We've been asked by police and army search teams for a tracked bomb disposal robot: something an operator drives from a safe distance, with cameras, an arm and a gripper, to look at a suspect object, pick it up or set a tool beside it. Expect 40 a year. It has to pass a 750 mm clear doorway, climb building stairs of 35 degrees with an empty gripper, get over a 200 mm kerb and do at least 4.5 km/h on the flat. Between jobs it rides tied down in a van bay 2.2 m long and 1.6 m high, and the van's ramp takes 280 kg.

The gripper must hold 20 kg at full reach on level ground. Teams want to reach 1.7 m ahead of the tracks, 2.2 m up, and down to the floor. They handle bottles and pipes from 40 to 120 mm across. Their own tools have an ISO 9409-1-50-4-M6 flange, so give them a place for that. Nothing may sag or roll away when power goes, and a bystander must be able to stop the machine by hand. It works for two hours in rain and dust, IP54, on 24 V, which is what their vans charge. Control is by radio, with a cable for places where radio is jammed or forbidden, and the cable mustn't end up under the tracks.

We're a small special-vehicle workshop. There are no moulds or press tools for this job and there won't be any at this volume, and two fitters build each machine, so nothing should need a big crew or a special rig. Send me your layout and your reasons before you detail anything.

# The design

## What sets the size

- **Door:** 750 mm clear. I aim for 650 mm, which leaves 50 mm a side for steering by camera.
- **Stairs:** with a 180 mm rise, the noses of a 35 degree stair lie 180 / sin 35 = 314 mm apart. The tracks need over 628 mm on the ground to rest on two at all times.
- **Payload:** 20 kg far ahead tries to tip the machine forward, so ground contact must run well forward and the heavy things must sit low behind it.
- **Power loss:** every loaded axis must lock by itself.

## Tracks, and a hull that swings over them

| Choice | Option | Result at these limits |
|---|---|---|
| Running gear | Large wheels | To roll over 200 mm they must exceed 400 mm diameter, and they drop between stair noses |
| | Tracks with a fixed sloping front | In the same length, the slope costs 135 mm of ground contact: 645 mm instead of 780 |
| | Extra swinging tracks outside | Even 50 mm a side fills the doorway |
| | **Hull swinging on links over the tracks** | Full contact when lifting, sloping front when climbing |
| Reach | Boom of fixed length | 270 mm longer at rest: about 2.21 m, too long for the van with the head level |
| | **Telescopic boom** | 1.95 m |
| Shoulder drive | Gear motor on the pivot | About 780 N m; scaled from the 3.1 kg, 120 N m wrist motor, some 20 kg |
| | **Two screw actuators** | 10 kg, self-locking |

Each side has six pairs of 105 mm road wheels at 156 mm pitch on one beam. A 140 mm rear link and a 192 mm front strut carry the hull. Swinging the link 58 degrees moves the hull 135 mm forward and turns the nearly upright front run of the belt into a slope of about 57 degrees. The belt's path changes by about 10 mm, which a sprung idler takes up. Its spring is squeezed from 89 to 70 mm at 141 N/mm, and over levers of 70 and 150 mm gives 1.25 kN at the idler.

Across the machine, a 410 mm hull, two 95 mm belts and two 25 mm gaps make 650 mm.

## An arm that holds without power

An A-frame hinges at the front of the deck. Its actuators push at the knees from one shaft across the hull. A third actuator lifts the boom, and a screw inside the boom moves it through 360 mm, 270 mm of that beyond its place for the van. At full reach the grip point is 1.98 m ahead of the front road wheels. I estimate 8 kg for head and gripper, 18 kg for the boom and 28 kg for the arm.

| Axis | Needed | Available |
|---|---|---|
| Track, each, 35 degrees | 63 N m of slope + 27 N m where a stair nose presses the belt on a skid | 45 N m rated, 105 N m peak |
| Hull swing on that stair | At most about 207 kg × 9.81 × 0.14 m = 284 N m | 700 N m from each of two actuators |
| Shoulder | 398 N m payload + about 330 N m own weight | 2 × 6 kN × 80 mm = 960 N m, at the shortest lever |
| Boom | 307 N m payload + about 145 N m own weight | 6 kN × 90 mm = 540 N m, at the shortest lever |
| Telescope | About 1.0 kN of pad friction | 1.5 kN |
| Head tilt | 87 + 12 = 99 N m | 120 N m |

The boom tube can also be locked 110 mm further forward in its cradle. That adds about 50 N m to shoulder and boom: the shoulder holds at 778 of 960 N m, but the boom's 502 of 540 N m is too close on estimated weights, so boom and head must be weighed and the sum redone before release.

The inner boom is a 45 × 45 × 2.5 mm steel tube. Where it leaves the front pads it carries 344 N m: 344,000 / 5,360 mm³ = 64 MPa. The outer tube is 60 × 60 × 4 mm aluminium. Acetal pads and picked shims between them leave 0.2 mm of play.

A torque limiter at the wrist slips at 140 to 160 N m if the boom pulls on something stuck. The roll bearings then see an estimated 2.9 kN of their 4.5 kN. The jaws are hooked and lined in a vee, and one self-locking push rod closes both. The customers' flange sits under the head.

## Pieces for a shop without moulds

| Pieces | Material | Process and what it asks |
|---|---|---|
| Hull tub, sides, deck, covers | Aluminium 5052 | Laser; the tub has three folds; all but the covers welded watertight |
| Wheel beams, links, struts, idler arms | Aluminium 6061 | Milled from plate; round inside corners |
| Road wheels, drive housings | Aluminium 6061 | Turned |
| Sprockets, wrist fork, gripper, jaws | Aluminium 7075 | Turned or milled |
| Lower arm | Steel S355 | Sawn tube, welded; pivots reamed afterwards |
| Pins, studs, shafts | Steel 42CrMo4 | Turned |
| Track skids; slide pads | HDPE; acetal | Milled from sheet |
| Reel, radome, fairlead eye | PA12 | Powder printed, so no mould |
| Wiper, bung, jaw linings | EPDM | Cut from sheet |

Bought: belts, gear motors, actuators, cameras, radio, batteries, bearings and switchgear.

## Power, stopping and cables

Two 12 V, 70 Ah lead-acid batteries hold 1,680 Wh, but emptied in two hours they give only about three quarters of it, 1,260 Wh. A mean of 600 W for two hours takes 1,200 Wh, so little is in hand. Their 46 kg lies low in the hull, behind the front wheels, and works as ballast. A fan and two filtered vents clear the gas while they charge: an estimated 1.6 m³/h, where EN 62485-2 asks 0.34.

A stop button on the deck opens the main contactor and cuts the supply to the tracks' spring brakes, which then close. Releasing it starts nothing until the console resets the circuit.

Leads leave the hull through glands or, under the deck camera, a rubber seal. Those for the boom run up the arm's web, and a coiled lead crosses to the wrist, so it follows the telescope. The control cable passes through an eye on a tall rear post, clear of the tracks, and its socket lets go at 200 N.

## Building and opening it

1. Weld the hull; fit brackets, studs and track drives.
2. Lower in the wired power tray, the board and the batteries.
3. Fit the anchor shaft, idlers, links and beams, then sprockets and belts.
4. Pin on the arm and the bench-built boom; add head, deck camera, rear posts and covers.

With the arm swung forward and its leads held aside, the batteries lift out through the front hatch by their handles. The rear cover must be swung out from under the anchor shaft, and a belt change means unscrewing the outer front wheels. I accept both.

## Check against the brief

| Target | Verdict |
|---|---|
| 750 mm door | Met: 650 mm over the belts; the mast's cloth flag hangs about 30 mm further out |
| Van 2.2 × 1.6 m, tied down | Met: 1.95 × 1.42 m with the arm back and the head level; four eyes in the hull's sides take the lashings |
| 280 kg | 250 kg estimated; weigh the first build |
| 4.5 km/h | Met: 160 rpm × 0.56 m × 60 / 1,000 = 5.4 km/h |
| 35 degree stairs | To be tested: 90 of 105 N m before belt losses, and the slope alone takes more than the rated 45 N m, so heat limits the time on stairs; before release that time must come from the motor's maker, and the balance on the stair noses be worked out |
| 200 mm kerb | To be tested at full forward swing |
| 20 kg at full reach | Axes hold it; stability to be tested |
| 1.7 m ahead, 2.2 m up, floor | Met: 1.9 m, 2.49 m, and the jaws touch the floor |
| 40 to 120 mm rounds | Jaws laid out for 35 to 140 mm; test the grip at 20 kg |
| ISO tool flange | Met: four M6 on a 50 mm circle, 31.5 mm seat, 6 mm pin hole |
| 24 V, two hours | Voltage met, but the buyer must confirm that the vans' chargers can run the fan and count its pulses; run time to be tested, cold batteries too. Measure the mean power first, and if cold ones fall short, fit larger batteries in a larger bay |
| IP54 | To be tested |
| Holds without power | Arm, boom and head tilt met, by self-locking screws, worms and no-back brakes: at most 5.0 of 6 kN an actuator (5.6 with the tube locked forward, to be confirmed by weighing), and 99 of 140 N m at the wrist's limiter. Holding torque must still be specified for the roll's brake and the track brakes (over 63 N m each); the track brakes' hold on stairs to be tested |
| Stop by hand | Not met yet: the circuit does it, but a hand must reach over the left arm actuator to the button, and could be crushed. Before release the button must move to where a hand reaches it clear of all moving parts |
| Radio and cable | Both provided for, but the teams must name their safe distance, which sets radio range and cable length; keeping the cable off the tracks in reverse is not met yet, as nothing takes in the slack. Before release a self-winding cable reel must do it, with its cable still letting go at 200 N, and be tested in reverse |
| 40 a year, two fitters, no moulds | No moulds or press tools; the heaviest lift into or onto the hull is a battery, 23 kg, as the arm's 28 kg include three actuators that are fitted singly; building time to be tested; not costed |

Weak spots:

- With 20 kg at full reach the robot would tip if the hull swung past an estimated 43 degrees. The control software must stop it at 15 degrees beyond 1.8 m of reach, and that software is still to be written. Before release the robot also needs a cut-out that works without it, and with the tube locked forward too, and that also keeps the arm from reaching out once the hull has swung.
- The wrist's 15 N m turns 20 kg only if it is gripped within 76 mm of the roll axis.
- Much of the wiring is outside, easy to replace but exposed to snags. Each loop must be tried over its full travel, and guarded where it catches, before release.

The model doesn't yet have the three changes needed before release: it still has the stop button where a hand must reach over the left arm actuator, and it lacks the self-winding cable reel and the cut-out for hull swing and reach.

design.py (build123d, millimetres) builds the pieces and their assembly, and ends with product, the parts list, where each made piece names the folder of its shop programs. Its other words: bodies: what moves as one, the first standing still; joins: how the copies of a body hold; joints: a tree, each at 0 in the pose drawn; stops: copies that meet at the end of a range; loops: pins that close a linkage; couples: gears, screws, belts and cables; springs: their two ends; order: each copy with the way it comes from, and how far; show: about six seconds of the product at work; yearly: how many are made in a year; spec: the ratings, loads, sizes and flows of such a product; drives: what moves each axis; tools: tool points with their payload; harnesses: wires and cables with their ends, holds and runs, cut to length; tolerances: datums, sizes and fits that matter, by piece. Part 1 of 5:

FILE: design.py
"""Tracked bomb disposal robot: a hull that swings on two wheel beams, an A-frame arm, a telescopic boom and a gripper head."""

import math
from contextlib import contextmanager
from functools import cache

from build123d import *


RIGHT, LEFT, AHEAD, BACK, UP, DOWN = (1, 0, 0), (-1, 0, 0), (0, 1, 0), (0, -1, 0), (0, 0, 1), (0, 0, -1)
SIDES = {"left": -1, "right": 1}
PITCH = {3: 0.5, 4: 0.7, 5: 0.8, 6: 1, 8: 1.25, 10: 1.5, 12: 1.5, 16: 1.5, 20: 1.5, 22: 1.5, 40: 1.5}  # 12 to 20 and 40: gland threads, EN 60423; 22: panel switches
TIGHT = 0.02  # bearing seats N7, keyways P9, dowel holes; journals are k5 and bushes oversize, both drawn at their nominal size
SLIP = 0.01  # H7 holes in which a bearing ring or a dowel slides
CLEAR = {3: 3.4, 4: 4.5, 5: 5.5, 6: 6.6, 8: 9, 10: 11}


def polar(r, angle, centre=(0, 0)):
    return (centre[0] + r * math.cos(math.radians(angle)), centre[1] + r * math.sin(math.radians(angle)))


def ring_of(count, r, start=0, centre=(0, 0)):
    return [polar(r, start + 360 * k / count, centre) for k in range(count)]


def four(x, y, centre=(0, 0)):
    return [(centre[0] + i * x, centre[1] + j * y) for i in (-1, 1) for j in (-1, 1)]


def round_about(x, y, across, along):
    """Screws at even steps round a rectangle."""
    return [(x * (2 * i / across - 1), y * (2 * j / along - 1)) for i in range(across + 1) for j in range(along + 1) if i in (0, across) or j in (0, along)]


# Tracks; pairs are (y, z)
TRACK_X, BELT_W, BELT_T, CLEAT_H, CLEATS = 277.5, 95, 9, 9, 62
CORD_DEPTH, LUG_W, LUG_H, FIRST_LUG = 6.5, 28, 12, 135
WHEEL_D, WHEEL_W, WHEEL_PITCH, WHEEL_COUNT, WHEEL_HUB = 105, 26, 156, 6, 19
WHEEL_Z = WHEEL_D / 2 + BELT_T + CLEAT_H
WHEELS = [((k - (WHEEL_COUNT - 1) / 2) * WHEEL_PITCH, WHEEL_Z) for k in range(WHEEL_COUNT)]
SPROCKET, SPROCKET_D, IDLER = (-427, 279), 165, (396, 310)
TEETH, TOOTH_W = 14, 34
SPROCKET_FACE, SPROCKET_SCREWS = 32.5, ring_of(7, 56)
BEAM_T, BEAM_H = 36, 56
WHEEL_BEARING_D, WHEEL_BEARING_W, WHEEL_FLOAT = 42, 12, 0.4
SKID, SKID_SUNK, SKID_RAMP, SKID_SCREWS, SKID_SEAT = (96, 34, 10), 6, 12, [(-24, 0), (24, 0)], 4
SKIDS, SKID_FACE = [y + WHEEL_PITCH / 2 for y, _ in WHEELS[:-1]], SKID_SUNK - BEAM_H / 2

# Tensioner: the idler's arm swings on a stud, and a die spring under it holds the belt at 1.2 to 1.6 kN over the whole lean.
# It takes up a belt that is 15 too long, and its stop keeps the cleats 4 under the arm bracket
IDLER_ARM, IDLER_ARM_H, IDLER_SPRING, IDLER_STOP, IDLER_PAD, IDLER_LEDGE, LEDGE_T = 150, 40, 80, 8, -60, -112, 20
SPRING_D, SPRING_BORE, SPRING_FREE, SPRING_FITTED, SEAT_T, JACK_L = 32, 16.2, 89, 70, 6, 55
STOP_HOLE, STOP_HOLE_UP, IDLER_BLOCK_TOP, IDLER_BLOCK_W, LEDGE_TIP_W = 26, 0.6, 28, 50, 22

# Track geometry: a short rear link and a long front strut move the hull 135 forward; the belt's path changes by 10, which the sprung idler takes up
LINK_L, LINK_LEAN, STRUT_L, STRUT_LEAN, LINK_T, HUB_L = 140, 22, 192, 12, 20, 40
STRUT_TOP, LEAN_ANCHOR, LEAN_EYE = (150, 318), (-320, 235), (145, 150)
LINK_FOOT, STRUT_FOOT = polar(LINK_L, LINK_LEAN - 90, SPROCKET), polar(STRUT_L, STRUT_LEAN - 90, STRUT_TOP)
PIN_D, PIN_FIT, BUSH_D = 20, 19.95, 23
SHORT_GRIP, LONG_GRIP, BOOM_GRIP, HORN_GRIP = 57, 77, 120.6, 155.2

# Hull
HULL_X, HULL_TOP, SIDE_T, TUB_T, TUB_R, RIM_T, COVER_T = 205, 350, 8, 5, 8, 10, 4
FOAM_T, GASKET_T = 3, 2  # closed-cell gaskets: free, and squeezed down to the stop rings round the screws
HULL_IN, DECK = HULL_X - SIDE_T, HULL_TOP + RIM_T
HULL_REAR, HULL_FRONT, HULL_FLOOR = -520, 425, 105
TUB_LINE = [(HULL_REAR, HULL_TOP - 1), (-455, HULL_FLOOR), (255, HULL_FLOOR), (HULL_FRONT, 275), (HULL_FRONT, HULL_TOP)]
REAR_HATCH, FRONT_HATCH, HATCH_LAP = (260, 320, -310), (360, 340, 115), 20  # width, length, middle
REAR_SCREWS, FRONT_SCREWS = (round_about((w + HATCH_LAP) / 2, (l + HATCH_LAP) / 2, n, 4) for (w, l, _), n in ((REAR_HATCH, 3), (FRONT_HATCH, 4)))
GLAND_Y, DECK_GLANDS, CORNER_GLANDS, SIDE_GLAND = -102, (-91, -48, 0, 48, 91), ((-172, -492), (172, -492)), (-138, 322)
STOP_AT, ISOLATOR_AT, CHARGE_AT = (-150, GLAND_Y), (150, GLAND_Y), (0, HULL_FRONT, 315)
VENT, VENT_OPENING, VENT_SCREWS, VENT_X, INLET_DOWN, FILTER_T, VENT_GASKET_T = (76, 48, 12), (50, 32), four(32, 18), -66, 70, 4, 0.4
FAN, FAN_BORE, FAN_SCREWS, FAN_PLATE, OUTLET_AT, OUTLET_D, OUTLET_BORE = (40, 40, 20), 38, four(16, 16), (54, 48, 6), (0, -85), 40, 34
NUT_PAD, NUT_PAD_SCREWS = (90, 50, 12), four(32, 17)
LASHING_EYES, LASHING_D, LASHING_R = [(y, 305) for y in (-528, 443)], 20, 20  # each bears 15 kN, and stands above any step that the tracks can mount
PLATE_SIZE, PLATE_DOWN, PLATE_SCREWS, TETHER_DOWN, KEY_X, SPARE_PORT_DOWN = (104, 52), 42, four(45, 19), 88, -172, 26
RAIL, RAIL_Y, RAIL_SCREWS, POST_Y = (470, 50, 15), -527, [(x, -510) for x in (-188, -45, 45, 188)], -539

# Inside the hull
BAR_X, BAR_W, BAR_H, BAR_SPAN, TRAY_T, SHELF_T = 70, 25, 10, (-435, 245), 5, 3
TRAY_Z = HULL_FLOOR + TUB_T + BAR_H
BAY_Z = TRAY_Z + TRAY_T
BATTERY, BATTERY_AT, BATTERY_POSTS = (168, 260, 208), (85.5, 95), (55, 105)  # BCI group 24; the bay takes cases that are 2 larger each way
BATTERY_PILLARS, SHELF_Y, SHELF_PILLARS = 140, -250, 68
BATTERY_TRAY_LINE = [(-178, 35), (-178, 0), (178, 0), (178, 35)]
PILLARS = four(BAR_X, SHELF_PILLARS, (0, SHELF_Y)) + four(BAR_X, BATTERY_PILLARS, (0, BATTERY_AT[1]))
PILLAR_L, BATTERY_PILLAR_L, BATTERY_PAD_T = 180.5, BATTERY[2] + 7, 10
SHELF_Z, STRAP_Z = BAY_Z + PILLAR_L, BAY_Z + BATTERY_PILLAR_L
BOARD_T, MAIN_BOARD, HEAD_BOARD, STANDOFF_L = 1.6, (300, 110), (56, 84), 10
TRUNK_PEGS, TRUNK_PEG_EDGE = (-6.85, 6.85), 4.6  # the pegs of a 14-way Micro-Fit header
MAIN_BOARD_SCREWS = [(x, y) for x in (-144, -69.5, 69.5, 144) for y in (-49, 49)] + [(0, 36)]
HEAD_BOARD_SCREWS = [(-10, -37), (23, -37), (-23, 2), (23, 27)]
RADIO_AT, RADIO_SCREWS = (0, -378), four(52, 30)
CONTROLLER_AT, CONTROLLER_SCREWS = (0, SHELF_Y), four(45, 62)
CONTACTOR_AT, CONTACTOR_SCREWS = (45, -125), [(0, -34), (0, 34)]
FUSE_BOX_AT, FUSE_BOX_SCREWS = (-50, -125), [(0, -34), (0, 34)]
DIODE_AT, DIODE_SPAN, DIODE_T, DIODE_LEAD = (0, -109), 27.5, 5, (3, 4.3)

# Track drives
MOTOR_DIP, DRIVE_SCREWS, DRIVE_FLANGE, DRIVE_NOSE, DRIVE_SPIGOT = 20, ring_of(4, 49, 45), 13.5, 70, 12
DRIVE_KEYS, DRIVE_COLLAR, MOTOR_IN, MOTOR_LEADS = (-56, 88.5), 62, 56, (150, 182, 206)

# Actuators, as (closed length from pin to pin, stroke); each tube is 60 longer than the stroke, for nut, guide and seal
RAM_X, RAM_OFFSET, RAM_GEARS, RAM_MOTOR, RAM_NECK, BALL_NECK = 249, 62, 48, 125, 22, 45
LEAN_RAM, ARM_RAM, BOOM_RAM = (330, 155), (460, 230), (447, 250)
ANCHOR, ANCHOR_PAD, ANCHOR_T = (-200, 432), -114, 10
ANCHOR_SCREWS, ANCHOR_DOWELS = [(y, ANCHOR_PAD + z) for y, z in NUT_PAD_SCREWS], [(y, ANCHOR_PAD) for y, _ in NUT_PAD_SCREWS[::2]]

# Lower arm; heights are along the arm from its pivot
ARM_PIVOT, ARM_L, ARM_LEAN = (345, 445), 585, 33
ARM_W, ARM_D, ARM_WALL, LEG_X, BOSS_D, BOSS_L = 40, 50, 3, 212, 32, 48
KNEE_PIN, KNEE, RUNG, ARM_TOP, BRACE_X, BRACE_ANGLE = 170, 235, 340, 520, 207, 32
TOP_HALF, LUG_X, LUG_T, RAM_LUG = 80, 52, 8, (74, 62)
FORK_GAP, FORK_EAR, BRACKET_BOLTS, BRACKET_DOWELS, BACKING_T = 51.5, 12.5, four(18, 17, (-75, 0)), [(-96, 0), (-54, 0)], 20
FORK_FLOOR, EAR_UNDERSIDE, BRACKET_DOWEL = -27, -42, (12, 40)
WEB_T, WEB_CABLES, WEB_TIES, WEB_COUPLING = 2.5, (-145, -70, 40), (95, 290), 287
REEL_AT, REEL_D, REEL_W, REEL_PEG = (182, 405), 135, 44, polar(46, 55)

# Boom; lengths are along the boom from its pivot
BOOM_RISE, BOOM_OFFSET, WRIST = 9, 115, 850
OUTER, OUTER_WALL, OUTER_SPAN = 60, 4, (-288, 290)
OUTER_BORE = OUTER - 2 * OUTER_WALL
SETTING_HOLE, OUTER_DRAIN = 10.2, 5
INNER, INNER_WALL, INNER_R, INNER_SPAN = 45, 2.5, 5, (-182, 740)  # EN 10219
CRADLE_X, CHEEK_T, CRADLE_RINGS, RING_TOP, RING_SCREWS, HORN, HORN_X = 40, 10, (-10, 150), 46.5, (-18, 18), (180, 58), -85
RING_D, RING_W, RING_PLAY = 104, 30, 0.5
SHOE, SHOE_FOOT, SHOE_RELIEF, SHOE_LIP = (48, 44, 8), 3, 1, 3
CASE_FRONT, CASE_DEPTH, CASE_H, CASE_CENTRES, HOUSING_D, HOUSING_L = -364, 46, 112, 105, 100, 64
CASE_SCREWS = [polar(51, a) for a in (90, 150, 210, 270)] + [polar(51, a, (CASE_CENTRES, 0)) for a in (-90, -30, 30, 90)]
HOUSING_SCREWS, BOOM_MOTOR_SCREWS, NUT_SCREWS = ring_of(4, 40), ring_of(4, 33, 45), ring_of(4, 20, 45)
LEAD_D, LEAD_NUT_D, LEAD_NUT_FLANGE, THRUST_COLLAR_T = 20, 28, 48, 4
FORK_PLUG_L, BUNG_AT, BUNG_T, INNER_DRAINS = 60, 660, 10, (-122, 673)
PAD, PAD_T, PAD_CHAMFER, SHIM_T, PAD_PEGS, PEG_D, REAR_PADS, FRONT_PADS = (50, 30), 2.4, 1, 1, (-14, 14), 10, -154, 262
PULLEY_AT, PULLEY_L, THRUST_SEATS = -370, 28, (4, HOUSING_L - 7)
COLLAR, COLLAR_SCREWS, FORK_BOLTS, BOOM_SETTINGS = 76, four(32.5, 32.5), (-155, -125), (0, 110)

# Head; lengths are ahead of the tilt axis
HEAD_W, HEAD_CHEEK_T, WORM_Z, WRIST_X, WRIST_SCREWS, WRIST_DOWELS = 56, 8, 54, 40.5, ring_of(6, 23), ring_of(2, 23, 90)
WRIST_D, WRIST_SPIGOT, WRIST_FLANGE, WRIST_KEY_FLOOR, LIMITER_D, LIMITER_T = 25, 34, 56, 8.5, 52, 6
TILT_SCREWS, CLAMP_SCREWS = [(52, -10), (52, 28), (52, 66)], [(170, 42), (170, 68)]
BOX, BOX_AT, BOX_SCREWS, LID_SCREWS, BOX_GLAND_Z, BOX_BOSS, LID_T = (104, 140, 40), (112, 84), four(32, 48), four(46, 64), 17, 13, 5
TRUNK_Y, ROLL_GLAND_Y, FRONT_GLANDS, TOOL_SCREW = -22, 20, (-24, 0, 24), 110
TOOL_MOUNT_AT, TOOL_MOUNT_T, TOOL_MOUNT_SCREWS, TOOL_SOCKET_Y = 149, 12, [(-13, 9), (13, 9)], -44
MOUNT_AT, MOUNT_H, MOUNT_SCREWS, ROUND_CAMERA_AT, ROUND_CAMERA_D = (35, -15), 32, [(0, -14), (0, 14)], (104, 20, 55), 64

# Cables and the studs of the power wiring
LUG_THICKNESS, STUD_L, STUD_Z, BUS_W, BUS_T, SWITCH_NECK, SEAL_HOLES = 1.2, 16, 48, 20, 3, 18, (3.5, -3.5)
BATTERY_STUDS = [(s * BATTERY_POSTS[0], BATTERY_POSTS[1], BATTERY[2] + 4) for s in (-1, 1)]
CONTROLLER_STUDS = [(x, y, STUD_Z) for y in (44, 20, -4) for x in (-18, 18)]  # minus and plus, then the left and right motors' A and B
CONTACTOR_STUDS, FUSE_BOX_STUDS = [(0, y, STUD_Z) for y in (-16, 16)], [(x, y, STUD_Z) for x, y in ((16, -16), (16, 16), (-16, -16))]
ISOLATOR_STUDS, MAIN_FUSE_STUD = [(0, -17, -35), (0, 17, -35)], (0, -62, 0)
LARGE_CABLE, SMALL_CABLE, CLIP_EYE = 7.5, 4.5, (13, 6.2)
LEAD_BRACKET_LINE, LEAD_BRACKET_T, LEAD_BRACKET_BOLTS, COUPLING_AT = [(-26, 0), (34, 0), (34, 40)], 4, [(0, y - sum(FORK_BOLTS) / 2) for y in FORK_BOLTS], (48, 25)
COUPLING_NOSE, COUPLING_BOOT, BOOT_R = 12, 30, 8
WEB_BOLTS = [(WEB_CABLES[1] - COUPLING_AT[0], WEB_COUPLING + z) for _, z in LEAD_BRACKET_BOLTS]

# Coiled lead from the arm to the wrist
COIL_D, COIL_TURNS, COIL_TAIL = 55, 16, 45

# Rotary joint of gripper and deck camera
ROLL_AT, BLOCK_L, SPINDLE_TOP, MOTOR_PLATE_T, SLIP_LEAD, LEAD_HOLE = 167, 50, 84, 5, (0, 21), 8.2
ROLL_BEARING_D, ROLL_BEARING_W, ROLL_BEARING_SUNK = 42, 9, 8
BLOCK_SCREWS, BLOCK_SIDE_SCREWS, ROTARY_MOTOR_SCREWS, FLANGE_SCREWS = four(22, 22), four(22, 8, (0, 25)), ring_of(4, 17.5), four(11, 21)

# Gripper
JAW_PIVOT, JAW_T, JAW_SWING, JAW_MOTOR_SCREWS, JAW_MOTOR_END = (25, 101), 20, 44, (24, 62), 30
JAW_PIN = JAW_PIVOT[1] - JAW_PIVOT[0] * math.tan(math.radians(JAW_SWING / 2))
JAW_LINE, JAW_PAD_T, JAW_PAD_R = [(12, 45), (0, 98), (24.9, 128), (24.9, 146)], 3, 6  # a hooked vee for rounds of 35 to 140, and flat tips for thin things
JAW_SOCKET = (0, 42, 66)

# Deck camera, posts and aerial
PEDESTAL_AT, PEDESTAL, PEDESTAL_WALL, PAN_Z = (-205, -312, 394), (101.6, 63.5, 169), 3.2, 97
FOOT_SCREWS, FOOT_HOLE, PEDESTAL_SCREWS = four(10, 17, (24, 0)), (30, 0), (-28, 28)
YOKE_X, YOKE_T, CAMERA_Z, DECK_CAMERA = 64, 4, 84, (96, 96, 90)
YOKE_LINE = [(-YOKE_X, 128), (-YOKE_X, 0), (YOKE_X, 0), (YOKE_X, 128)]
NOD_SCREWS, HUB_SCREWS, LAMP_SCREWS = four(24, 15, (11, 0)), ring_of(3, 14, 60), [(-24, -26), (24, -26)]
POST_D, POST_H, AERIAL_X, AERIAL_POST, KNUCKLE_Z = 25, 562, 222, (25, 315), 293
POST_WALL, POST_FOOT_T, POST_FOOT_SCREWS = 3, 10, [(x, POST_Y) for x, _ in RAIL_SCREWS[1:3]]
MAST_D, MAST_WALL, MAST_L, MAST_INWARD, RADOME_D, RADOME_H = 16, 3, 364, 12, 90, 98
REAR_CAMERA_AT, REAR_BRACKET_LINE, REAR_BRACKET_T, REAR_BRACKET_SCREWS = (-112, -532), [(14, 0), (-20, 0), (-20, 107)], 4, [(-14, 3), (14, 3)]


# ---------------------------------------------------------------- Features

def at(origin=(0, 0, 0), z=UP, x=None):
    return Plane(origin, x_dir=x or (AHEAD if abs(tuple(z)[0]) > 0.99 else RIGHT if abs(tuple(z)[0]) < 1e-6 else None), z_dir=z).location


def level(points, z=0):
    return [(x, y, z) for x, y in points]


def outline(*corners):
    """A face through corners (x, y); a third number rounds the corner, or chamfers it if negative."""
    edges, ends = [], []
    for k, corner in enumerate(corners):
        p, r = Vector(corner[:2]), corner[2] if len(corner) > 2 else 0
        a, b = ((Vector(corners[j % len(corners)][:2]) - p).normalized() for j in (k - 1, k + 1))
        half = math.radians(a.get_angle(b)) / 2
        back = r / math.tan(half) if r > 0 else -r
        ends.append((p + a * back, p + b * back))
        if r > 0:
            edges.append(Edge.make_three_point_arc(ends[-1][0], p + (a + b).normalized() * (r / math.sin(half) - r), ends[-1][1]))
        elif r < 0:
            edges.append(Edge.make_line(*ends[-1]))
    edges += [Edge.make_line(a[1], b[0]) for a, b in zip(ends, ends[1:] + ends[:1]) if (a[1] - b[0]).length > 1e-6]
    return Face(Wire.combine(edges)[0])


def oblong(x0, x1, y0, y1, r=0):
    return outline((x0, y0, r), (x1, y0, r), (x1, y1, r), (x0, y1, r))


def panel(width, length, r=0):
    return oblong(-width / 2, width / 2, -length / 2, length / 2, r)


def tangents(circles):
    """For circles ((x, y), r) in anticlockwise order: the angle at which a band leaves each for the next."""
    return [math.degrees(math.atan2(q[1] - p[1], q[0] - p[0]) - math.acos((r - s) / math.dist(p, q))) for (p, r), (q, s) in zip(circles, circles[1:] + circles[:1])]


def band(*circles):
    """The face inside a band that is drawn tight round circles."""
    leaves, edges = tangents(circles), []
    for k, ((p, r), (q, s)) in enumerate(zip(circles, circles[1:] + circles[:1])):
        wrap = (leaves[k] - leaves[k - 1]) % 360
        edges.append(Edge.make_three_point_arc(*(polar(r, leaves[k] - wrap * f, p) for f in (1, 0.5, 0))))
        edges.append(Edge.make_line(polar(r, leaves[k], p), polar(s, leaves[k], q)))
    return Face(Wire(edges))


def folded(line, t, r):
    """The section of a sheet that lies to the left of a line, bent with the inner radius r."""
    points = [Vector(p) for p in line]
    lefts = [Vector(a.Y - b.Y, b.X - a.X).normalized() for a, b in zip(points, points[1:])]
    under, over = [], []
    for p, a, b in zip(points, lefts[:1] + lefts, lefts + lefts[-1:]):
        q, turn = p + (a + b) * (t / (1 + a.dot(b))), a.cross(b).Z
        radii = (0, 0) if abs(turn) < 1e-6 else (r + t, r) if turn > 0 else (r, r + t)
        under.append((p.X, p.Y, radii[0]))
        over.append((q.X, q.Y, radii[1]))
    return outline(*under, *over[::-1])


def pad(face, start, end, plane=Plane.XY, mode=Mode.ADD):
    extrude(plane.offset(start) * face, end - start, dir=plane.z_dir, mode=mode)


def pocket(face, start, end, plane=Plane.XY):
    pad(face, start, end, plane, Mode.SUBTRACT)


def boss(points, d, length, along=UP, mode=Mode.ADD):
    with Locations(*[at(p, along) for p in points]):
        Cylinder(d / 2, length, align=(Align.CENTER, Align.CENTER, Align.MIN), mode=mode)


def drill(points, d, depth, along=UP):
    boss(points, d, depth, along, Mode.SUBTRACT)


def tap(points, d, depth, along=UP):
    """Blind threads; the tap drill goes three pitches deeper."""
    drill(points, d, depth, along)
    drill(points, d - PITCH[d], depth + 3 * PITCH[d], along)


def seat(points, d, depth, along=UP):
    """Bores with a lead-in."""
    drill(points, d, depth, along)
    with Locations(*[at(p, along) for p in points]):
        Cone(d / 2 + 0.5, d / 2, 0.5, align=(Align.CENTER, Align.CENTER, Align.MIN), mode=Mode.SUBTRACT)


def turn(*profile, mode=Mode.ADD):
    """A body of revolution about z, through corners (diameter, z) as for outline."""
    revolve(Plane.XZ * outline(*[(c[0] / 2, *c[1:]) for c in profile]), Axis.Z, mode=mode)


def tube(width, depth, wall, r, start, end):
    pad(panel(width, depth, r), start, end)
    pocket(panel(width - 2 * wall, depth - 2 * wall, max(r - wall, 0)), start, end)


def hexagon(across):
    return outline(*ring_of(6, across / math.sqrt(3)))


CIRCLIPS = {20: (19, 1.2, 26), 25: (23.9, 1.2, 28.5), 60: (57, 2, 69)}  # DIN 471: groove, thickness, outside


def groove(shaft, z):
    """The corners of a DIN 471 groove that begins at z."""
    d, t, _ = CIRCLIPS[round(shaft)]
    return (shaft, z), (d, z), (d, z + t + 0.1), (shaft, z + t + 0.1)


CENTRE_D, CENTRE_DEPTH = 4, 3.5  # for the tailstock


def pin_end(z, centred=False):
    """A pivot pin's groove and chamfered end."""
    return *groove(PIN_FIT, z), (PIN_FIT, z + 4, -0.8), *([(CENTRE_D, z + 4), (0, z + 4 - CENTRE_DEPTH)] if centred else [(0, z + 4)])


def keyway(z, length, width, floor):
    """A DIN 6885 keyway on the +x side of a shaft."""
    pocket(Pos(0, z) * panel(width - TIGHT, length, (width - TIGHT) / 2), floor, floor + width, Plane.YZ)


def wall(top, foot, down):
    """A place on the tub's outside between two of its corners, with z pointing out."""
    start, end = (Vector(0, *TUB_LINE[k]) for k in (top, foot))
    way = (end - start).normalized()
    return at(start + way * down, Vector(0, way.Z, -way.Y) * (foot - top))


def rear_wall(down):
    return wall(0, 1, down)


def brace_x(height):
    return BRACE_X - (height - KNEE - ARM_W / 2) * math.tan(math.radians(BRACE_ANGLE))


BRACE_HALF = ARM_W / 2 / math.cos(math.radians(BRACE_ANGLE))
AIR_INLET, KEY_SWITCH, SPARE_PORT = wall(3, 2, INLET_DOWN) * Pos(VENT_X, 0), rear_wall(PLATE_DOWN) * Pos(KEY_X, 0), rear_wall(SPARE_PORT_DOWN) * Pos(-KEY_X, 0)
IDLER_PIVOT, IDLER_BLOCK = ((IDLER[0] - behind, IDLER[1]) for behind in (IDLER_ARM, IDLER_SPRING))
MAST_IN_KNUCKLE = Pos(-16, 22, 28) * Rot(0, -MAST_INWARD, 0) * Pos(0, 0, -28)


# ---------------------------------------------------------------- Running gear

TRACK_WHEELS = ((SPROCKET, SPROCKET_D / 2), (WHEELS[0], WHEEL_D / 2), (WHEELS[-1], WHEEL_D / 2), (IDLER, WHEEL_D / 2))


def cleat_places():
    """Places on the belt's inner face at even steps along its cords, with x pointing outward."""
    leaves, spans = tangents(TRACK_WHEELS), []
    for k, ((p, r), (q, s)) in enumerate(zip(TRACK_WHEELS, TRACK_WHEELS[1:] + TRACK_WHEELS[:1])):
        wrap = (leaves[k] - leaves[k - 1]) % 360
        spans.append((math.radians(wrap) * (r + CORD_DEPTH), p, r, leaves[k - 1], wrap))
        spans.append((math.dist(polar(r, leaves[k], p), polar(s, leaves[k], q)), p, r, leaves[k], 0))
    whole = sum(span[0] for span in spans)
    first = math.radians((FIRST_LUG - leaves[-1]) % 360) * (SPROCKET_D / 2 + CORD_DEPTH)
    for k in range(CLEATS):
        run = (first + k * whole / CLEATS) % whole
        for length, centre, r, angle, wrap in spans:
            if run < length:
                yield Pos(*centre) * Rot(0, 0, angle + wrap * run / length) * Pos(r, 0 if wrap else run)
                break
            run -= length


@cache
def make_track_belt():
    top = BELT_T + CLEAT_H
    cleat, lug = outline((4, -13), (top, -9, 3), (top, 9, 3), (4, 13)), outline((2, -9), (2, 9), (-LUG_H, 5, 3), (-LUG_H, -5, 3))
    with BuildPart() as belt:  # it comes as a round ring with its cords buried, and is drawn as it lies on the wheels, without them
        pad(band(*[(p, r + BELT_T) for p, r in TRACK_WHEELS]), -BELT_W / 2, BELT_W / 2)
        pocket(band(*TRACK_WHEELS), -BELT_W / 2, BELT_W / 2)
        extrude([Pos(0, 0, -BELT_W / 2) * place * cleat for place in cleat_places()], BELT_W, dir=UP)
        extrude([Pos(0, 0, -LUG_W / 2) * place * lug for place in cleat_places()], LUG_W, dir=UP)  # drive and guide lugs
    return belt.part


@cache
def make_road_wheel():
    face = WHEEL_W + 1
    with BuildPart() as wheel:
        turn((20, 0, -0.5), (26, 0), (26, 1), (WHEEL_D, 1, 3), (WHEEL_D, face, 3), (88, face), (78, WHEEL_HUB), (20, WHEEL_HUB))
    return wheel.part


@cache
def make_wheel_axle():
    end, shoulder = BEAM_T / 2 + WHEEL_HUB - 0.5, BEAM_T / 2 - WHEEL_BEARING_W
    with BuildPart() as axle:  # two 6004 bearings
        turn((0, -end), (19.96, -end, -0.8), (19.96, -BEAM_T / 2 - 2), (20, -BEAM_T / 2), (20, -shoulder), (25, -shoulder),
             (25, shoulder), (20, shoulder), (20, BEAM_T / 2), (19.96, BEAM_T / 2 + 2), (19.96, end, -0.8), (0, end))
        for s in (-1, 1):
            tap([(0, 0, s * end)], 10, 20, (0, 0, -s))
    return axle.part


def wheel_bearing_seats(points):
    """The outer rings slide in their seats, and the land between them is narrower than the axle's collar: no clamp load passes through the balls."""
    drill(level(points, -BEAM_T / 2), 37, BEAM_T)
    for s in (-1, 1):
        seat(level(points, s * BEAM_T / 2), WHEEL_BEARING_D + SLIP, WHEEL_BEARING_W + WHEEL_FLOAT / 2, (0, 0, -s))


@cache
def make_wheel_beam():
    half, end, pivots = BEAM_H / 2, WHEELS[-1][0] + BEAM_H / 2, [(y, z - WHEEL_Z) for y, z in (LINK_FOOT, LEAN_EYE, STRUT_FOOT)]
    (rear, high), (eye, _), (front, low) = pivots
    flat = SKID[0] / 2 + 3
    recesses = [corner for y in SKIDS for corner in ((y - flat - SKID_RAMP, -half), (y - flat, SKID_FACE, 9), (y + flat, SKID_FACE, 9), (y + flat + SKID_RAMP, -half))]
    with BuildPart() as beam:
        pad(outline((-end, -half, 27), *recesses, (end, -half, 27), (end, half, 27), (front + 28, half, 12), (front + 18, low + 14, 20), (eye + 8, high + 20, 20), (eye - 18, high + 20, 20), (eye - 32, half, 12),
                    (rear + 32, half, 12), (rear + 18, high + 20, 19), (rear - 16, high + 20, 20), (-end, 8, 27)), -BEAM_T / 2, BEAM_T / 2)
        wheel_bearing_seats([(y, 0) for y, _ in WHEELS])
        drill(level(pivots, -BEAM_T / 2), PIN_D, BEAM_T)
        tap([(y + u, SKID_FACE, 0) for y in SKIDS for u, _ in SKID_SCREWS], 5, 13, AHEAD)
    return beam.part


@cache
def make_track_skid():
    length, width, t = SKID
    end = length / 2
    with BuildPart() as skid:  # the belt's lugs slide on it where a kerb presses them up between two wheels
        pad(outline((-end, 0), (end, 0), (end, SKID_SUNK), (end - SKID_RAMP, t, 20), (SKID_RAMP - end, t, 20), (-end, SKID_SUNK)), -width / 2, width / 2, Plane.XZ)
        drill(level(SKID_SCREWS), CLEAR[5], t)
        drill(level(SKID_SCREWS, SKID_SEAT), 10, t)
    return skid.part


@cache
def make_idler_arm():
    half, tail = IDLER_ARM_H / 2, -IDLER_ARM - IDLER_ARM_H / 2
    with BuildPart() as arm:
        pad(outline((tail, -half, 19), (-55, -half, 30), (-25, -28, 20), (28, -28, 27), (28, 28, 27), (-25, 28, 20), (-55, half, 30), (tail, half, 19)), -BEAM_T / 2, BEAM_T / 2)
        wheel_bearing_seats([(0, 0)])
        seat([(-IDLER_ARM, 0, BEAM_T / 2)], BUSH_D, BEAM_T, DOWN)  # pivot, stop pin and the spring's guide
        drill([(-IDLER_SPRING, IDLER_STOP, -BEAM_T / 2)], 10 - TIGHT, BEAM_T)
        drill([(-IDLER_SPRING, -half, 0)], 16 - TIGHT, 14, AHEAD)
        with Locations(at((-IDLER_SPRING, 14 - half, 0), AHEAD)):
            Cone(8 - TIGHT / 2, 0, 4.8, align=(Align.CENTER, Align.CENTER, Align.MIN), mode=Mode.SUBTRACT)
    return arm.part


@cache
def make_idler_block():
    reach, foot = TRACK_X - HULL_X, IDLER_LEDGE - LEDGE_T
    face, half = reach - BEAM_T / 2 - 1, IDLER_BLOCK_W / 2
    with BuildPart() as block:  # x points up; the arm's stop pin plays in the large hole
        pad(outline((IDLER_BLOCK_TOP, 0), (IDLER_BLOCK_TOP, face, 3), (-12, face, 3), (-12, 16, 5.5), (IDLER_LEDGE, 16, 5.5), (IDLER_LEDGE, reach + 17, 3), (foot, reach + 17, 3), (foot, 0)), -half, half, Plane.XZ)
        for start, end in ((-half, -LEDGE_TIP_W / 2), (LEDGE_TIP_W / 2, half)):  # the lugs pass the ledge's narrow tip when a kerb presses the belt in at full lean
            pocket(oblong(foot, IDLER_LEDGE, face, reach + 17), start, end, Plane.XZ)
        drill([(IDLER_PAD + x, y, 0) for x, y in NUT_PAD_SCREWS], CLEAR[8], 16)
        drill([(IDLER_STOP + STOP_HOLE_UP, 0, 0)], STOP_HOLE, face)
        drill([(IDLER_LEDGE, 0, reach)], 10, LEDGE_T, LEFT)
    return block.part


@cache
def make_spring_seat():
    with BuildPart() as cup:  # it sits on the jack screw's tip
        turn((0, -1), (10.5, -1), (10.5, -SEAT_T), (SPRING_D, -SEAT_T, -0.5), (SPRING_D, 0), (15.8, 0), (15.8, 10, -1.5), (0, 10))
    return cup.part


@cache
def make_rear_link():
    with BuildPart() as link:
        pad(band(((0, 0), 42), ((LINK_L, 0), 20)), 0, LINK_T)
        for x, d, bore in ((0, 80, 65), (LINK_L, 36, BUSH_D)):  # long hubs take the track frame's roll
            boss([(x, 0, 0)], d, HUB_L)
            seat([(x, 0, HUB_L)], bore, HUB_L, DOWN)
    return link.part


@cache
def make_front_strut():
    with BuildPart() as strut:
        pad(band(((0, 0), 22), ((STRUT_L, 0), 18)), 0, LINK_T)
        for x in (0, STRUT_L):  # the hubs point to the hull
            boss([(x, 0, 0)], 34, HUB_L)
            seat([(x, 0, HUB_L)], BUSH_D, HUB_L, DOWN)
    return strut.part


def hull_stud(shoulder_x, grip):
    shoulder = shoulder_x - HULL_X
    with BuildPart() as stud:
        turn((0, -7.5), (PIN_FIT, -7.5, -0.8), (PIN_FIT, 0), (54, 0), (54, 8, -1), (32, 8, 3), (32, shoulder), (PIN_FIT, shoulder), *pin_end(shoulder + grip))
        tap([(0, 0, -7.5)], 10, 20)
    return stud.part


@cache
def make_pivot_stud():
    return hull_stud(RAM_X - 10.5, 21)


@cache
def make_strut_stud():
    return hull_stud(RAM_X + 9.5 - HUB_L, HUB_L + 1)


@cache
def make_idler_stud():
    return hull_stud(TRACK_X - BEAM_T / 2 - 1.7, BEAM_T + 3.4)


def pivot_pin(grip, head_d=28, head_h=4):
    with BuildPart() as pin:
        turn((0, -head_h), (head_d, -head_h, -1), (head_d, 0), (PIN_FIT, 0), *pin_end(grip, centred=True))
    return pin.part


@cache
def make_short_pin():
    return pivot_pin(SHORT_GRIP)


@cache
def make_long_pin():
    return pivot_pin(LONG_GRIP)


@cache
def make_boom_pin():
    return pivot_pin(BOOM_GRIP, 34, 18)


@cache
def make_drive_housing():
    bore = 47 - TIGHT
    with BuildPart() as housing:  # two 6005 bearings and a lip seal; the rear link swings on its hard-anodised nose
        turn((bore, -DRIVE_SPIGOT, -0.5), (61.95, -DRIVE_SPIGOT, -0.8), (61.95, 0), (120, 0), (120, DRIVE_FLANGE, -1), (59.94, DRIVE_FLANGE), *groove(59.94, DRIVE_FLANGE + HUB_L + 0.8),
             (59.94, DRIVE_NOSE, -1), (bore, DRIVE_NOSE, -0.5), (bore, DRIVE_COLLAR - 12), (42, DRIVE_COLLAR - 12), (42, 0), (bore, 0))
        drill(level(DRIVE_SCREWS), CLEAR[8], DRIVE_FLANGE)
        drill(level(DRIVE_SCREWS, 5), 14, DRIVE_FLANGE)
    return housing.part


@cache
def make_drive_shaft():
    with BuildPart() as shaft:
        turn((0, CENTRE_DEPTH - 75), (CENTRE_D, -75), (24.96, -75, -1), *groove(24.96, -DRIVE_SPIGOT - 1.3)[:3], (25, -DRIVE_SPIGOT), (25, DRIVE_COLLAR), (30, DRIVE_COLLAR), (30, 72, -0.8),
             (24.96, 72), (24.96, 104.5, -0.8), (0, 104.5))
        tap([(0, 0, 104.5)], 10, 20, DOWN)
        for z in DRIVE_KEYS:
            keyway(z, 28, 8, 8.5)
    return shaft.part


@cache
def make_sprocket():
    r, half = SPROCKET_D / 2, TOOTH_W / 2
    gap = outline((r + 2, -11.5), (r + 2, 11.5), (r - LUG_H - 2, 7.5, 6.5), (r - LUG_H - 2, -7.5, 6.5))
    with BuildPart() as sprocket:
        turn((76, -half), (SPROCKET_D, -half), (SPROCKET_D, 42, 3), (140, 42), (130, SPROCKET_FACE), (25, SPROCKET_FACE), (25, -0.5, -0.5), (76, -0.5))
        extrude([Pos(0, 0, -half) * Rot(0, 0, 360 * k / TEETH) * gap for k in range(TEETH)], TOOTH_W, dir=UP, mode=Mode.SUBTRACT)
        pocket(oblong(0, 15.8, -4, 4), -0.5, SPROCKET_FACE)  # DIN 6885 8 x 7
        drill(level(SPROCKET_SCREWS, -half), CLEAR[6], half + SPROCKET_FACE)
    return sprocket.part


@cache
def make_sprocket_ring():
    with BuildPart() as ring:
        turn((90, 0), (SPROCKET_D, 0), (SPROCKET_D, 18, 3), (126, 18, -1), (126, 10), (90, 10))
        drill(level(SPROCKET_SCREWS), 6, 10)
    return ring.part


# ---------------------------------------------------------------- Hull

@cache
def make_hull_side():
    _, heel, toe, chin, _ = TUB_LINE
    with BuildPart() as side:  # it stands proud of the tub, for the fillet weld
        pad(outline((HULL_REAR - 6, HULL_TOP), (heel[0] - 5, HULL_FLOOR - 6, 16), (toe[0] + 2, HULL_FLOOR - 6, 16), (HULL_FRONT + 6, chin[1] - 2, 16), (HULL_FRONT + 6, HULL_TOP)), 0, SIDE_T)
        for y, z in LASHING_EYES:
            pad(band(((y, z), LASHING_R), ((y - math.copysign(35, y), z), 30)), 0, SIDE_T)
        drill(level(LASHING_EYES), LASHING_D, SIDE_T)
        drill(level([SPROCKET]), 62.6, SIDE_T)
        drill([(Pos(*SPROCKET) * Rot(0, 0, -MOTOR_DIP) * Pos(*p)).position for p in DRIVE_SCREWS], CLEAR[8], SIDE_T)
        drill([(ANCHOR[0] + y, ANCHOR[1] + z, 0) for y, z in ANCHOR_SCREWS], CLEAR[8], SIDE_T)
        drill([(ANCHOR[0] + y, ANCHOR[1] + z, 0) for y, z in ANCHOR_DOWELS], 10, SIDE_T)
        drill([(IDLER_BLOCK[0] + y, IDLER_BLOCK[1] + IDLER_PAD + z, 0) for z, y in NUT_PAD_SCREWS], CLEAR[8], SIDE_T)
        drill(level([STRUT_TOP, LEAN_ANCHOR, IDLER_PIVOT]), PIN_D, SIDE_T)
        drill(level([SIDE_GLAND]), 16, SIDE_T)
    return side.part


@cache
def make_nut_pad():
    with BuildPart() as plate:  # welded inside the hull's side, for screws from outside
        pad(panel(*NUT_PAD[:2]), 0, NUT_PAD[2])
        drill(level(NUT_PAD_SCREWS), 8, NUT_PAD[2])
    return plate.part


@cache
def make_hull_tub():
    with BuildPart() as tub:
        pad(folded(TUB_LINE, TUB_T, TUB_R), -HULL_IN, HULL_IN, Plane.YZ)
        with Locations(rear_wall(PLATE_DOWN)):
            drill(level(PLATE_SCREWS), 4, TUB_T, DOWN)
        with Locations(rear_wall(TETHER_DOWN), KEY_SWITCH):
            drill([(0, 0, 0)], 20, TUB_T, DOWN)
        drill([CHARGE_AT], 20, TUB_T, BACK)
        with Locations(SPARE_PORT):
            drill([(0, 0, 0)], 16, TUB_T, DOWN)
        pocket(panel(*VENT_OPENING, 5), -TUB_T, 0, Plane(AIR_INLET))
        with Locations(AIR_INLET):
            drill(level(VENT_SCREWS), 4, TUB_T, DOWN)
    return tub.part


@cache
def make_fan_plate():
    with BuildPart() as plate:  # welded inside the tub, over the air inlet
        pad(panel(*FAN_PLATE[:2], 4), 0, FAN_PLATE[2])
        drill([(0, 0, 0)], FAN_BORE - 2, FAN_PLATE[2])
        drill(level(FAN_SCREWS), 3, FAN_PLATE[2])
    return plate.part


@cache
def make_deck_frame():
    with BuildPart() as frame:
        pad(oblong(-HULL_X, HULL_X, HULL_REAR - 8, HULL_FRONT + 6, 3), 0, RIM_T)
        for (width, length, y), screws in ((REAR_HATCH, REAR_SCREWS), (FRONT_HATCH, FRONT_SCREWS)):
            pocket(Pos(0, y) * panel(width, length, 10), 0, RIM_T)
            drill([(u, y + v, 0) for u, v in screws], 5, RIM_T)
        drill([(x, GLAND_Y, 0) for x in DECK_GLANDS], 16, RIM_T)
        drill(level(CORNER_GLANDS), 12, RIM_T)
        drill(level([STOP_AT, ISOLATOR_AT]), 32, RIM_T)
        for points, d in ((BRACKET_BOLTS, CLEAR[10]), (BRACKET_DOWELS, BRACKET_DOWEL[0] + SLIP)):
            drill([(s * (LEG_X + x), ARM_PIVOT[0] + y, 0) for s in (-1, 1) for x, y in points], d, RIM_T)
        drill(level(RAIL_SCREWS), 8, RIM_T)
        with Locations(PEDESTAL_AT[:2]):
            drill(level(FOOT_SCREWS), 6, RIM_T)
            drill(level([FOOT_HOLE]), 18, RIM_T)
    return frame.part


@cache
def make_switch_plate():
    with BuildPart() as plate:  # the deck is too thick for a panel switch
        pad(panel(60, 44, 6), 0, COVER_T)
        drill([(0, 0, 0)], 22.5, COVER_T)  # IEC 60947-5-1 panel hole
    return plate.part


def hatch_sheet(hatch, screws, t, gasket=False):
    with BuildPart() as sheet:
        pad(panel(hatch[0] + 2 * HATCH_LAP, hatch[1] + 2 * HATCH_LAP, 10), 0, t)
        drill(level(screws), 10.5 if gasket else CLEAR[5], t)
        if gasket:
            pocket(panel(*hatch[:2], 10), 0, t)
    return sheet.part


@cache
def make_rear_cover():
    return hatch_sheet(REAR_HATCH, REAR_SCREWS, COVER_T)


@cache
def make_front_cover():
    with BuildPart() as cover:
        add(hatch_sheet(FRONT_HATCH, FRONT_SCREWS, COVER_T))
        drill(level([OUTLET_AT]), OUTLET_D + 0.5, COVER_T)  # the air's outlet, at the hull's highest point
    return cover.part


@cache
def make_rear_gasket():
    return hatch_sheet(REAR_HATCH, REAR_SCREWS, FOAM_T, True)


@cache
def make_front_gasket():
    return hatch_sheet(FRONT_HATCH, FRONT_SCREWS, FOAM_T, True)


@cache
def make_floor_bar():
    with BuildPart() as bar:
        pad(oblong(-BAR_W / 2, BAR_W / 2, *BAR_SPAN), 0, BAR_H)
        drill([(0, y, 0) for x, y in PILLARS if x > 0], 6, BAR_H)
    return bar.part


@cache
def make_battery_tray():
    with BuildPart() as tray:
        pad(folded(BATTERY_TRAY_LINE, TRAY_T, 6), -BATTERY_PILLARS - 9, BATTERY_PILLARS + 9, Plane.XZ)
        drill(level(four(BAR_X, BATTERY_PILLARS)), 7.5, TRAY_T)
    return tray.part


@cache
def make_power_tray():
    with BuildPart() as tray:
        pad(oblong(-84, 84, -418, -83, 6), 0, TRAY_T)
        drill(level(PILLARS[:4]), 7.5, TRAY_T)
        for centre, screws in ((RADIO_AT, RADIO_SCREWS), (CONTROLLER_AT, CONTROLLER_SCREWS), (CONTACTOR_AT, CONTACTOR_SCREWS), (FUSE_BOX_AT, FUSE_BOX_SCREWS)):
            with Locations(centre):
                drill(level(screws), 4, TRAY_T)
    return tray.part


def on_tray(centre, studs):
    return [(centre[0] + x, centre[1] + y) for x, y, _ in studs]


def bus_bar(k, *branches):
    """It joins stud k of the fuse box to stud k of the contactor; a branch leads on to a stud behind them."""
    (left, y), (right, _) = ends = on_tray(FUSE_BOX_AT, FUSE_BOX_STUDS)[k], on_tray(CONTACTOR_AT, CONTACTOR_STUDS)[k]
    half = BUS_W / 2
    with BuildPart() as bar:  # 60 mm2, insulated but for its eyes
        pad(oblong(left - half, right + half, y - half, y + half, 4), 0, BUS_T)
        for u, v in branches:
            pad(oblong(u - half, u + half, v - half, y, 4), 0, BUS_T)
        drill(level([*ends, *branches]), CLEAR[8], BUS_T)
        drill([(DIODE_AT[0], DIODE_AT[1] - DIODE_SPAN * (k == 0), 0)], CLEAR[4], BUS_T)
    return bar.part


@cache
def make_supply_bar():
    return bus_bar(1)


@cache
def make_drive_bar():
    return bus_bar(0, on_tray(CONTROLLER_AT, CONTROLLER_STUDS)[1])


def hexagon_pillar(length):
    with BuildPart() as pillar:
        pad(hexagon(13), 0, length)
        tap([(0, 0, 0)], 6, 16)
        tap([(0, 0, length)], 6, 16, DOWN)
    return pillar.part


@cache
def make_pillar():
    return hexagon_pillar(PILLAR_L)


@cache
def make_battery_pillar():
    return hexagon_pillar(BATTERY_PILLAR_L)


@cache
def make_battery_strap():
    with BuildPart() as strap:
        pad(panel(30, 2 * BATTERY_PILLARS + 20, 6), 0, 5)
        drill([(0, s * BATTERY_PILLARS, 0) for s in (-1, 1)], 7, 5)
    return strap.part


@cache
def make_battery_pad():
    with BuildPart() as cushion:  # the strap squeezes it by 3, more than the batteries differ in height
        pad(panel(28, BATTERY[1] - 20, 3), -BATTERY_PAD_T, 0)
    return cushion.part


@cache
def make_board_shelf():
    with BuildPart() as shelf:
        pad(panel(MAIN_BOARD[0] + 8, 2 * SHELF_PILLARS + 20, 6), 0, SHELF_T)
        drill(level(four(BAR_X, SHELF_PILLARS)), 7.5, SHELF_T)
        drill(level(MAIN_BOARD_SCREWS), 4.2, SHELF_T)
    return shelf.part


@cache
def make_main_board():
    with BuildPart() as board:
        pad(panel(*MAIN_BOARD), 0, BOARD_T)
        drill(level(MAIN_BOARD_SCREWS), 3.2, BOARD_T)
        drill([(x, MAIN_BOARD[1] / 2 - TRUNK_PEG_EDGE, 0) for x in TRUNK_PEGS], 3, BOARD_T)
    return board.part


@cache
def make_data_plate():
    with BuildPart() as plate:
        pad(panel(*PLATE_SIZE, 3), 0, 2)
        drill(level(PLATE_SCREWS), CLEAR[4], 2)
    return plate.part


@cache
def make_rear_rail():
    with BuildPart() as rail:
        pad(panel(*RAIL[:2]), 0, RAIL[2])
        drill([(x, y - RAIL_Y, 0) for x, y in RAIL_SCREWS], CLEAR[8], RAIL[2])
        drill([(x, y - RAIL_Y, 0) for x, y in POST_FOOT_SCREWS], 8, RAIL[2])
        drill([(AERIAL_X, POST_Y - RAIL_Y, 0)], CLEAR[10], RAIL[2])
        drill([(REAR_CAMERA_AT[0] + x, REAR_CAMERA_AT[1] + y - RAIL_Y, 0) for x, y in REAR_BRACKET_SCREWS], 5, RAIL[2])
    return rail.part

# ---------------------------------------------------------------- Lower arm

@cache
def make_arm_bracket():
    foot, gap, ear = DECK - ARM_PIVOT[1], FORK_GAP / 2, FORK_GAP / 2 + FORK_EAR
    with BuildPart() as bracket:  # the outer ear overhangs the track
        pad(outline((-107, foot), (HULL_X - LEG_X, foot), (14, EAR_UNDERSIDE, 6.5), (ear, EAR_UNDERSIDE, 3), (ear, 30), (gap, 30), (gap, FORK_FLOOR, 6.5), (-gap, FORK_FLOOR, 6.5), (-gap, 30), (-ear, 30),
                    (-ear, foot + 20, 9), (-107, foot + 20, 3)), -30, 30, Plane.XZ)
        pad(outline((-30, foot), (30, foot), (30, 30, 30), (-30, 30, 30)), -107, ear, Plane.YZ, Mode.INTERSECT)
        drill([(-ear, 0, 0)], PIN_D, 2 * ear, RIGHT)
        drill(level(BRACKET_BOLTS, foot), CLEAR[10], 20)
        drill(level(BRACKET_DOWELS, foot), BRACKET_DOWEL[0] - TIGHT, 20)  # the dowels take the pivot's 6 kN and its twist of 450 N m
    return bracket.part


@cache
def make_backing_plate():
    with BuildPart() as plate:  # welded under the deck, it leads the bracket's pull to the hull's side and front
        pad(oblong(-108, -28, -55, 55), -BACKING_T, 0)
        drill(level(BRACKET_BOLTS), 10, BACKING_T, DOWN)
        drill(level(BRACKET_DOWELS), BRACKET_DOWEL[0] + SLIP, BACKING_T, DOWN)
    return plate.part


@cache
def make_anchor_bracket():
    with BuildPart() as bracket:
        pad(outline((-46, -145, 6), (46, -145, 6), (46, -70, 20), (20, 27, 25), (-21, 27, 20), (-21, -30, 30), (-46, -75, 20)), 0, ANCHOR_T)
        drill([(0, 0, 0)], 25, ANCHOR_T)
        drill(level(ANCHOR_SCREWS), CLEAR[8], ANCHOR_T)
        drill(level(ANCHOR_DOWELS), 10 - TIGHT, ANCHOR_T)
    return bracket.part


@cache
def make_anchor_shaft():
    half = [(32, HULL_X - 0.5), (24.95, HULL_X - 0.5), (24.95, RAM_X - 10.5, -0.5), (PIN_FIT, RAM_X - 10.5), *pin_end(RAM_X + 10.5)]
    with BuildPart() as shaft:
        turn(*[(c[0], -c[1], *c[2:]) for c in half[::-1]], *half)
    return shaft.part


@cache
def make_arm_leg():
    r = ARM_D / 2 + 0.5
    with BuildPart() as leg:  # its foot is rounded about the pivot
        tube(ARM_W, ARM_D, ARM_WALL, 5, -ARM_D / 2, KNEE - ARM_W / 2)
        pad(outline((-r, -r, r), (r, -r, r), (r, KNEE), (-r, KNEE)), -ARM_W / 2, ARM_W / 2, Plane.YZ, Mode.INTERSECT)
        drill([(-ARM_W / 2, 0, z) for z in (0, KNEE_PIN)], BOSS_D, ARM_W, RIGHT)
    return leg.part


@cache
def make_arm_boss(bore=BUSH_D):
    lead_in = (BUSH_D - bore) / 2 + 0.5
    with BuildPart() as sleeve:
        turn((bore, -BOSS_L / 2, -lead_in), (BOSS_D - 0.1, -BOSS_L / 2, -0.5), (BOSS_D - 0.1, BOSS_L / 2, -0.5), (bore, BOSS_L / 2, -lead_in))
    return sleeve.part


def cross_tube(half):
    with BuildPart() as member:
        tube(ARM_W, ARM_D, ARM_WALL, 5, -half, half)
    return member.part


@cache
def make_knee_tube():
    return cross_tube(LEG_X + ARM_W / 2)


@cache
def make_top_tube():
    with BuildPart() as member:
        add(cross_tube(TOP_HALF))
        drill([(0, 0, 0)], 7, ARM_D, LEFT)  # rivet nut of the cable clip
    return member.part


BRACE_L = (ARM_TOP - KNEE - ARM_W) / math.cos(math.radians(BRACE_ANGLE))
RUNG_L = 2 * (brace_x(RUNG) - BRACE_HALF)
REEL_BOSS_L = REEL_AT[0] - brace_x(REEL_AT[1]) - BRACE_HALF


def mitre(z, angle, keep):
    split(bisect_by=Plane(Pos(0, 0, z) * Rot(0, -angle, 0)), keep=keep)


def mitred_tube(length, start, end):
    with BuildPart() as member:
        tube(ARM_W, ARM_D, ARM_WALL, 5, -length, length)
        mitre(-length / 2, start, Keep.TOP)
        mitre(length / 2, end, Keep.BOTTOM)
        drill([(-ARM_W / 2, 0, 0)], 4, ARM_WALL, RIGHT)  # vent for welding
    return member.part


@cache
def make_arm_brace():
    return mitred_tube(BRACE_L, -BRACE_ANGLE, -BRACE_ANGLE)


@cache
def make_arm_rung():
    return mitred_tube(RUNG_L, BRACE_ANGLE, -BRACE_ANGLE)


@cache
def make_arm_web():
    top = brace_x(RUNG + 10)
    with BuildPart() as web:
        pad(outline((-172, 75, 10), (172, 75, 10), (172, 300, 10), (top, RUNG + 10, 10), (-top, RUNG + 10, 10), (-172, 300, 10)), 0, WEB_T)
        for x, z in [(x, WEB_TIES[0]) for x in WEB_CABLES] + [(x, WEB_TIES[1]) for x in WEB_CABLES[::2]]:  # bridges for cable ties
            for s in (-1, 1):
                pocket(Pos(x + 6 * s, z) * panel(4, 9, 1.5), 0, WEB_T)
        drill(level(WEB_BOLTS), CLEAR[8], WEB_T)
    return web.part


@cache
def make_lead_bracket():
    x, z = COUPLING_AT
    with BuildPart() as bracket:  # it holds a coupling of the coiled lead
        pad(folded(LEAD_BRACKET_LINE, LEAD_BRACKET_T, 5), -12, x + 16, Plane.YZ)
        drill(level(LEAD_BRACKET_BOLTS), CLEAR[8], LEAD_BRACKET_T)
        drill([(x, LEAD_BRACKET_LINE[1][0], z)], 20, LEAD_BRACKET_T, BACK)
    return bracket.part


@cache
def make_boom_lug():
    foot = ARM_TOP + ARM_W / 2 - ARM_L
    with BuildPart() as lug:
        pad(outline((-20, foot), (20, foot), (20, 20, 20), (-20, 20, 20)), -LUG_T / 2, LUG_T / 2)
        drill([(0, 0, -LUG_T / 2)], PIN_D, LUG_T)
    return lug.part


@cache
def make_ram_lug():
    with BuildPart() as lug:
        pad(outline((-RAM_LUG[0], -26, 4), (19, -17, 17), (19, 17, 17), (-RAM_LUG[0], 26, 4)), -LUG_T / 2, LUG_T / 2)
        drill([(0, 0, -LUG_T / 2)], PIN_D, LUG_T)
    return lug.part


@cache
def make_knee_pin():
    out = RAM_X - LEG_X
    with BuildPart() as pin:
        turn((0, 0.5 - BOSS_L / 2), (BUSH_D - 0.04, 0.5 - BOSS_L / 2, -0.8), (BUSH_D - 0.04, BOSS_L / 2), (30, BOSS_L / 2), (30, out - 10.5), (PIN_FIT, out - 10.5), *pin_end(out + 10.5))
        tap([(0, 0, 0.5 - BOSS_L / 2)], 10, 20)
    return pin.part


@cache
def make_reel_boss():
    with BuildPart() as stub:
        boss([(0, 0, -20)], 25, REEL_BOSS_L + 20)
        mitre(0, -BRACE_ANGLE, Keep.TOP)
        tap([(0, 0, REEL_BOSS_L)], 10, 18, DOWN)
    return stub.part


@cache
def make_reel():
    with BuildPart() as reel:
        turn((12.5, 0), (REEL_D, 0, 1.5), (REEL_D, 4, 1.5), (112, 5), (112, REEL_W - 5), (REEL_D, REEL_W - 4, 1.5), (REEL_D, REEL_W, 1.5), (12.5, REEL_W))
        turn((26, 0), (104, 0), (104, REEL_W - 4, 3), (26, REEL_W - 4, 3), mode=Mode.SUBTRACT)
        boss(level([REEL_PEG]), 18, REEL_W)
        drill(level([REEL_PEG], REEL_W), 8, 28, DOWN)
    return reel.part


# ---------------------------------------------------------------- Boom

@cache
def make_cradle_cheek():
    rear, front = CRADLE_RINGS
    top, waist = BOOM_OFFSET + 30, BOOM_OFFSET - 22
    with BuildPart() as cheek:
        pad(band(((0, 0), 24), (HORN, 22)), 0, CHEEK_T)
        pad(outline((-24, 0), HORN, (front + 15, waist), (front + 15, top, 5), (front - 15, top, 5), (front - 25, waist, 15), (rear + 25, waist, 15), (rear + 15, top, 5), (-24, top, 5)), 0, CHEEK_T)
        drill([(0, 0, 0)], BOSS_D, CHEEK_T)
        drill(level([HORN]), PIN_D, CHEEK_T)
        drill([(y, BOOM_OFFSET + z, 0) for y in CRADLE_RINGS for z in RING_SCREWS], CLEAR[6], CHEEK_T)
    return cheek.part


def boom_ring(rise):
    """A ring of the cradle, with y downward; its crown stands higher by rise."""
    r, half, window = RING_D / 2, RING_W / 2, (OUTER + RING_PLAY) / 2
    with BuildPart() as ring:
        pad(oblong(-r, r, -r - rise, r, r) if rise else Face(Wire.make_circle(r)), -half, half)
        pad(oblong(-CRADLE_X, CRADLE_X, -RING_TOP - rise, RING_TOP), -half, half, mode=Mode.INTERSECT)
        pocket(oblong(-window, window, -window - rise, window, 5.5), -half, half)
        drill([(-CRADLE_X, y, 0) for y in RING_SCREWS], 6, 2 * CRADLE_X, RIGHT)
        drill([(0, 0, 0)], 10, RING_TOP + rise, BACK)
    return ring.part


@cache
def make_cradle_ring():
    return boom_ring(0)


@cache
def make_clamp_ring():
    return boom_ring(SHOE[2])


@cache
def make_clamp_shoe():
    width, length, t = SHOE
    with BuildPart() as shoe:  # its feet lead the lever's 6 kN into the tube's side walls, clear of the pad's track; its lips straddle the ring
        pad(panel(width, length), 0, t + SHOE_LIP)
        pocket(panel(width - 2 * SHOE_FOOT, length), 0, SHOE_RELIEF)
        pocket(panel(width, RING_W + RING_PLAY), t, t + SHOE_LIP)
    return shoe.part


@cache
def make_cradle_boss():
    end = CRADLE_X + CHEEK_T
    with BuildPart() as sleeve:
        turn((BUSH_D, -end, -0.5), (BOSS_D - 0.03, -end, -0.5), (BOSS_D - 0.03, -CRADLE_X), (46, -CRADLE_X), (46, CRADLE_X), (BOSS_D - 0.03, CRADLE_X), (BOSS_D - 0.03, end, -0.5), (BUSH_D, end, -0.5))
    return sleeve.part


@cache
def make_horn_pin():
    return pivot_pin(HORN_GRIP)


@cache
def make_horn_collar():
    length = -HORN_X - 20 - CRADLE_X - CHEEK_T
    with BuildPart() as collar:
        turn((20.2, 0, -0.5), (32, 0), (32, 5), (25, length), (20.2, length))
    return collar.part


def pad_holes(width, z):
    for peg in PAD_PEGS:
        drill([(-width / 2, 0, z + peg)], PEG_D, width, RIGHT)
        drill([(0, -width / 2, z + peg)], PEG_D, width, AHEAD)


@cache
def make_outer_boom():
    with BuildPart() as boom:
        tube(OUTER, OUTER, OUTER_WALL, 6, *OUTER_SPAN)
        pad_holes(OUTER, FRONT_PADS)
        drill([(0, 0, CRADLE_RINGS[0] - z) for z in BOOM_SETTINGS], SETTING_HOLE, OUTER, BACK)  # the cradle's rear screw locks into either
        drill([(0, 0, OUTER_SPAN[0] + 15)], OUTER_DRAIN, OUTER, AHEAD)  # drain
    return boom.part
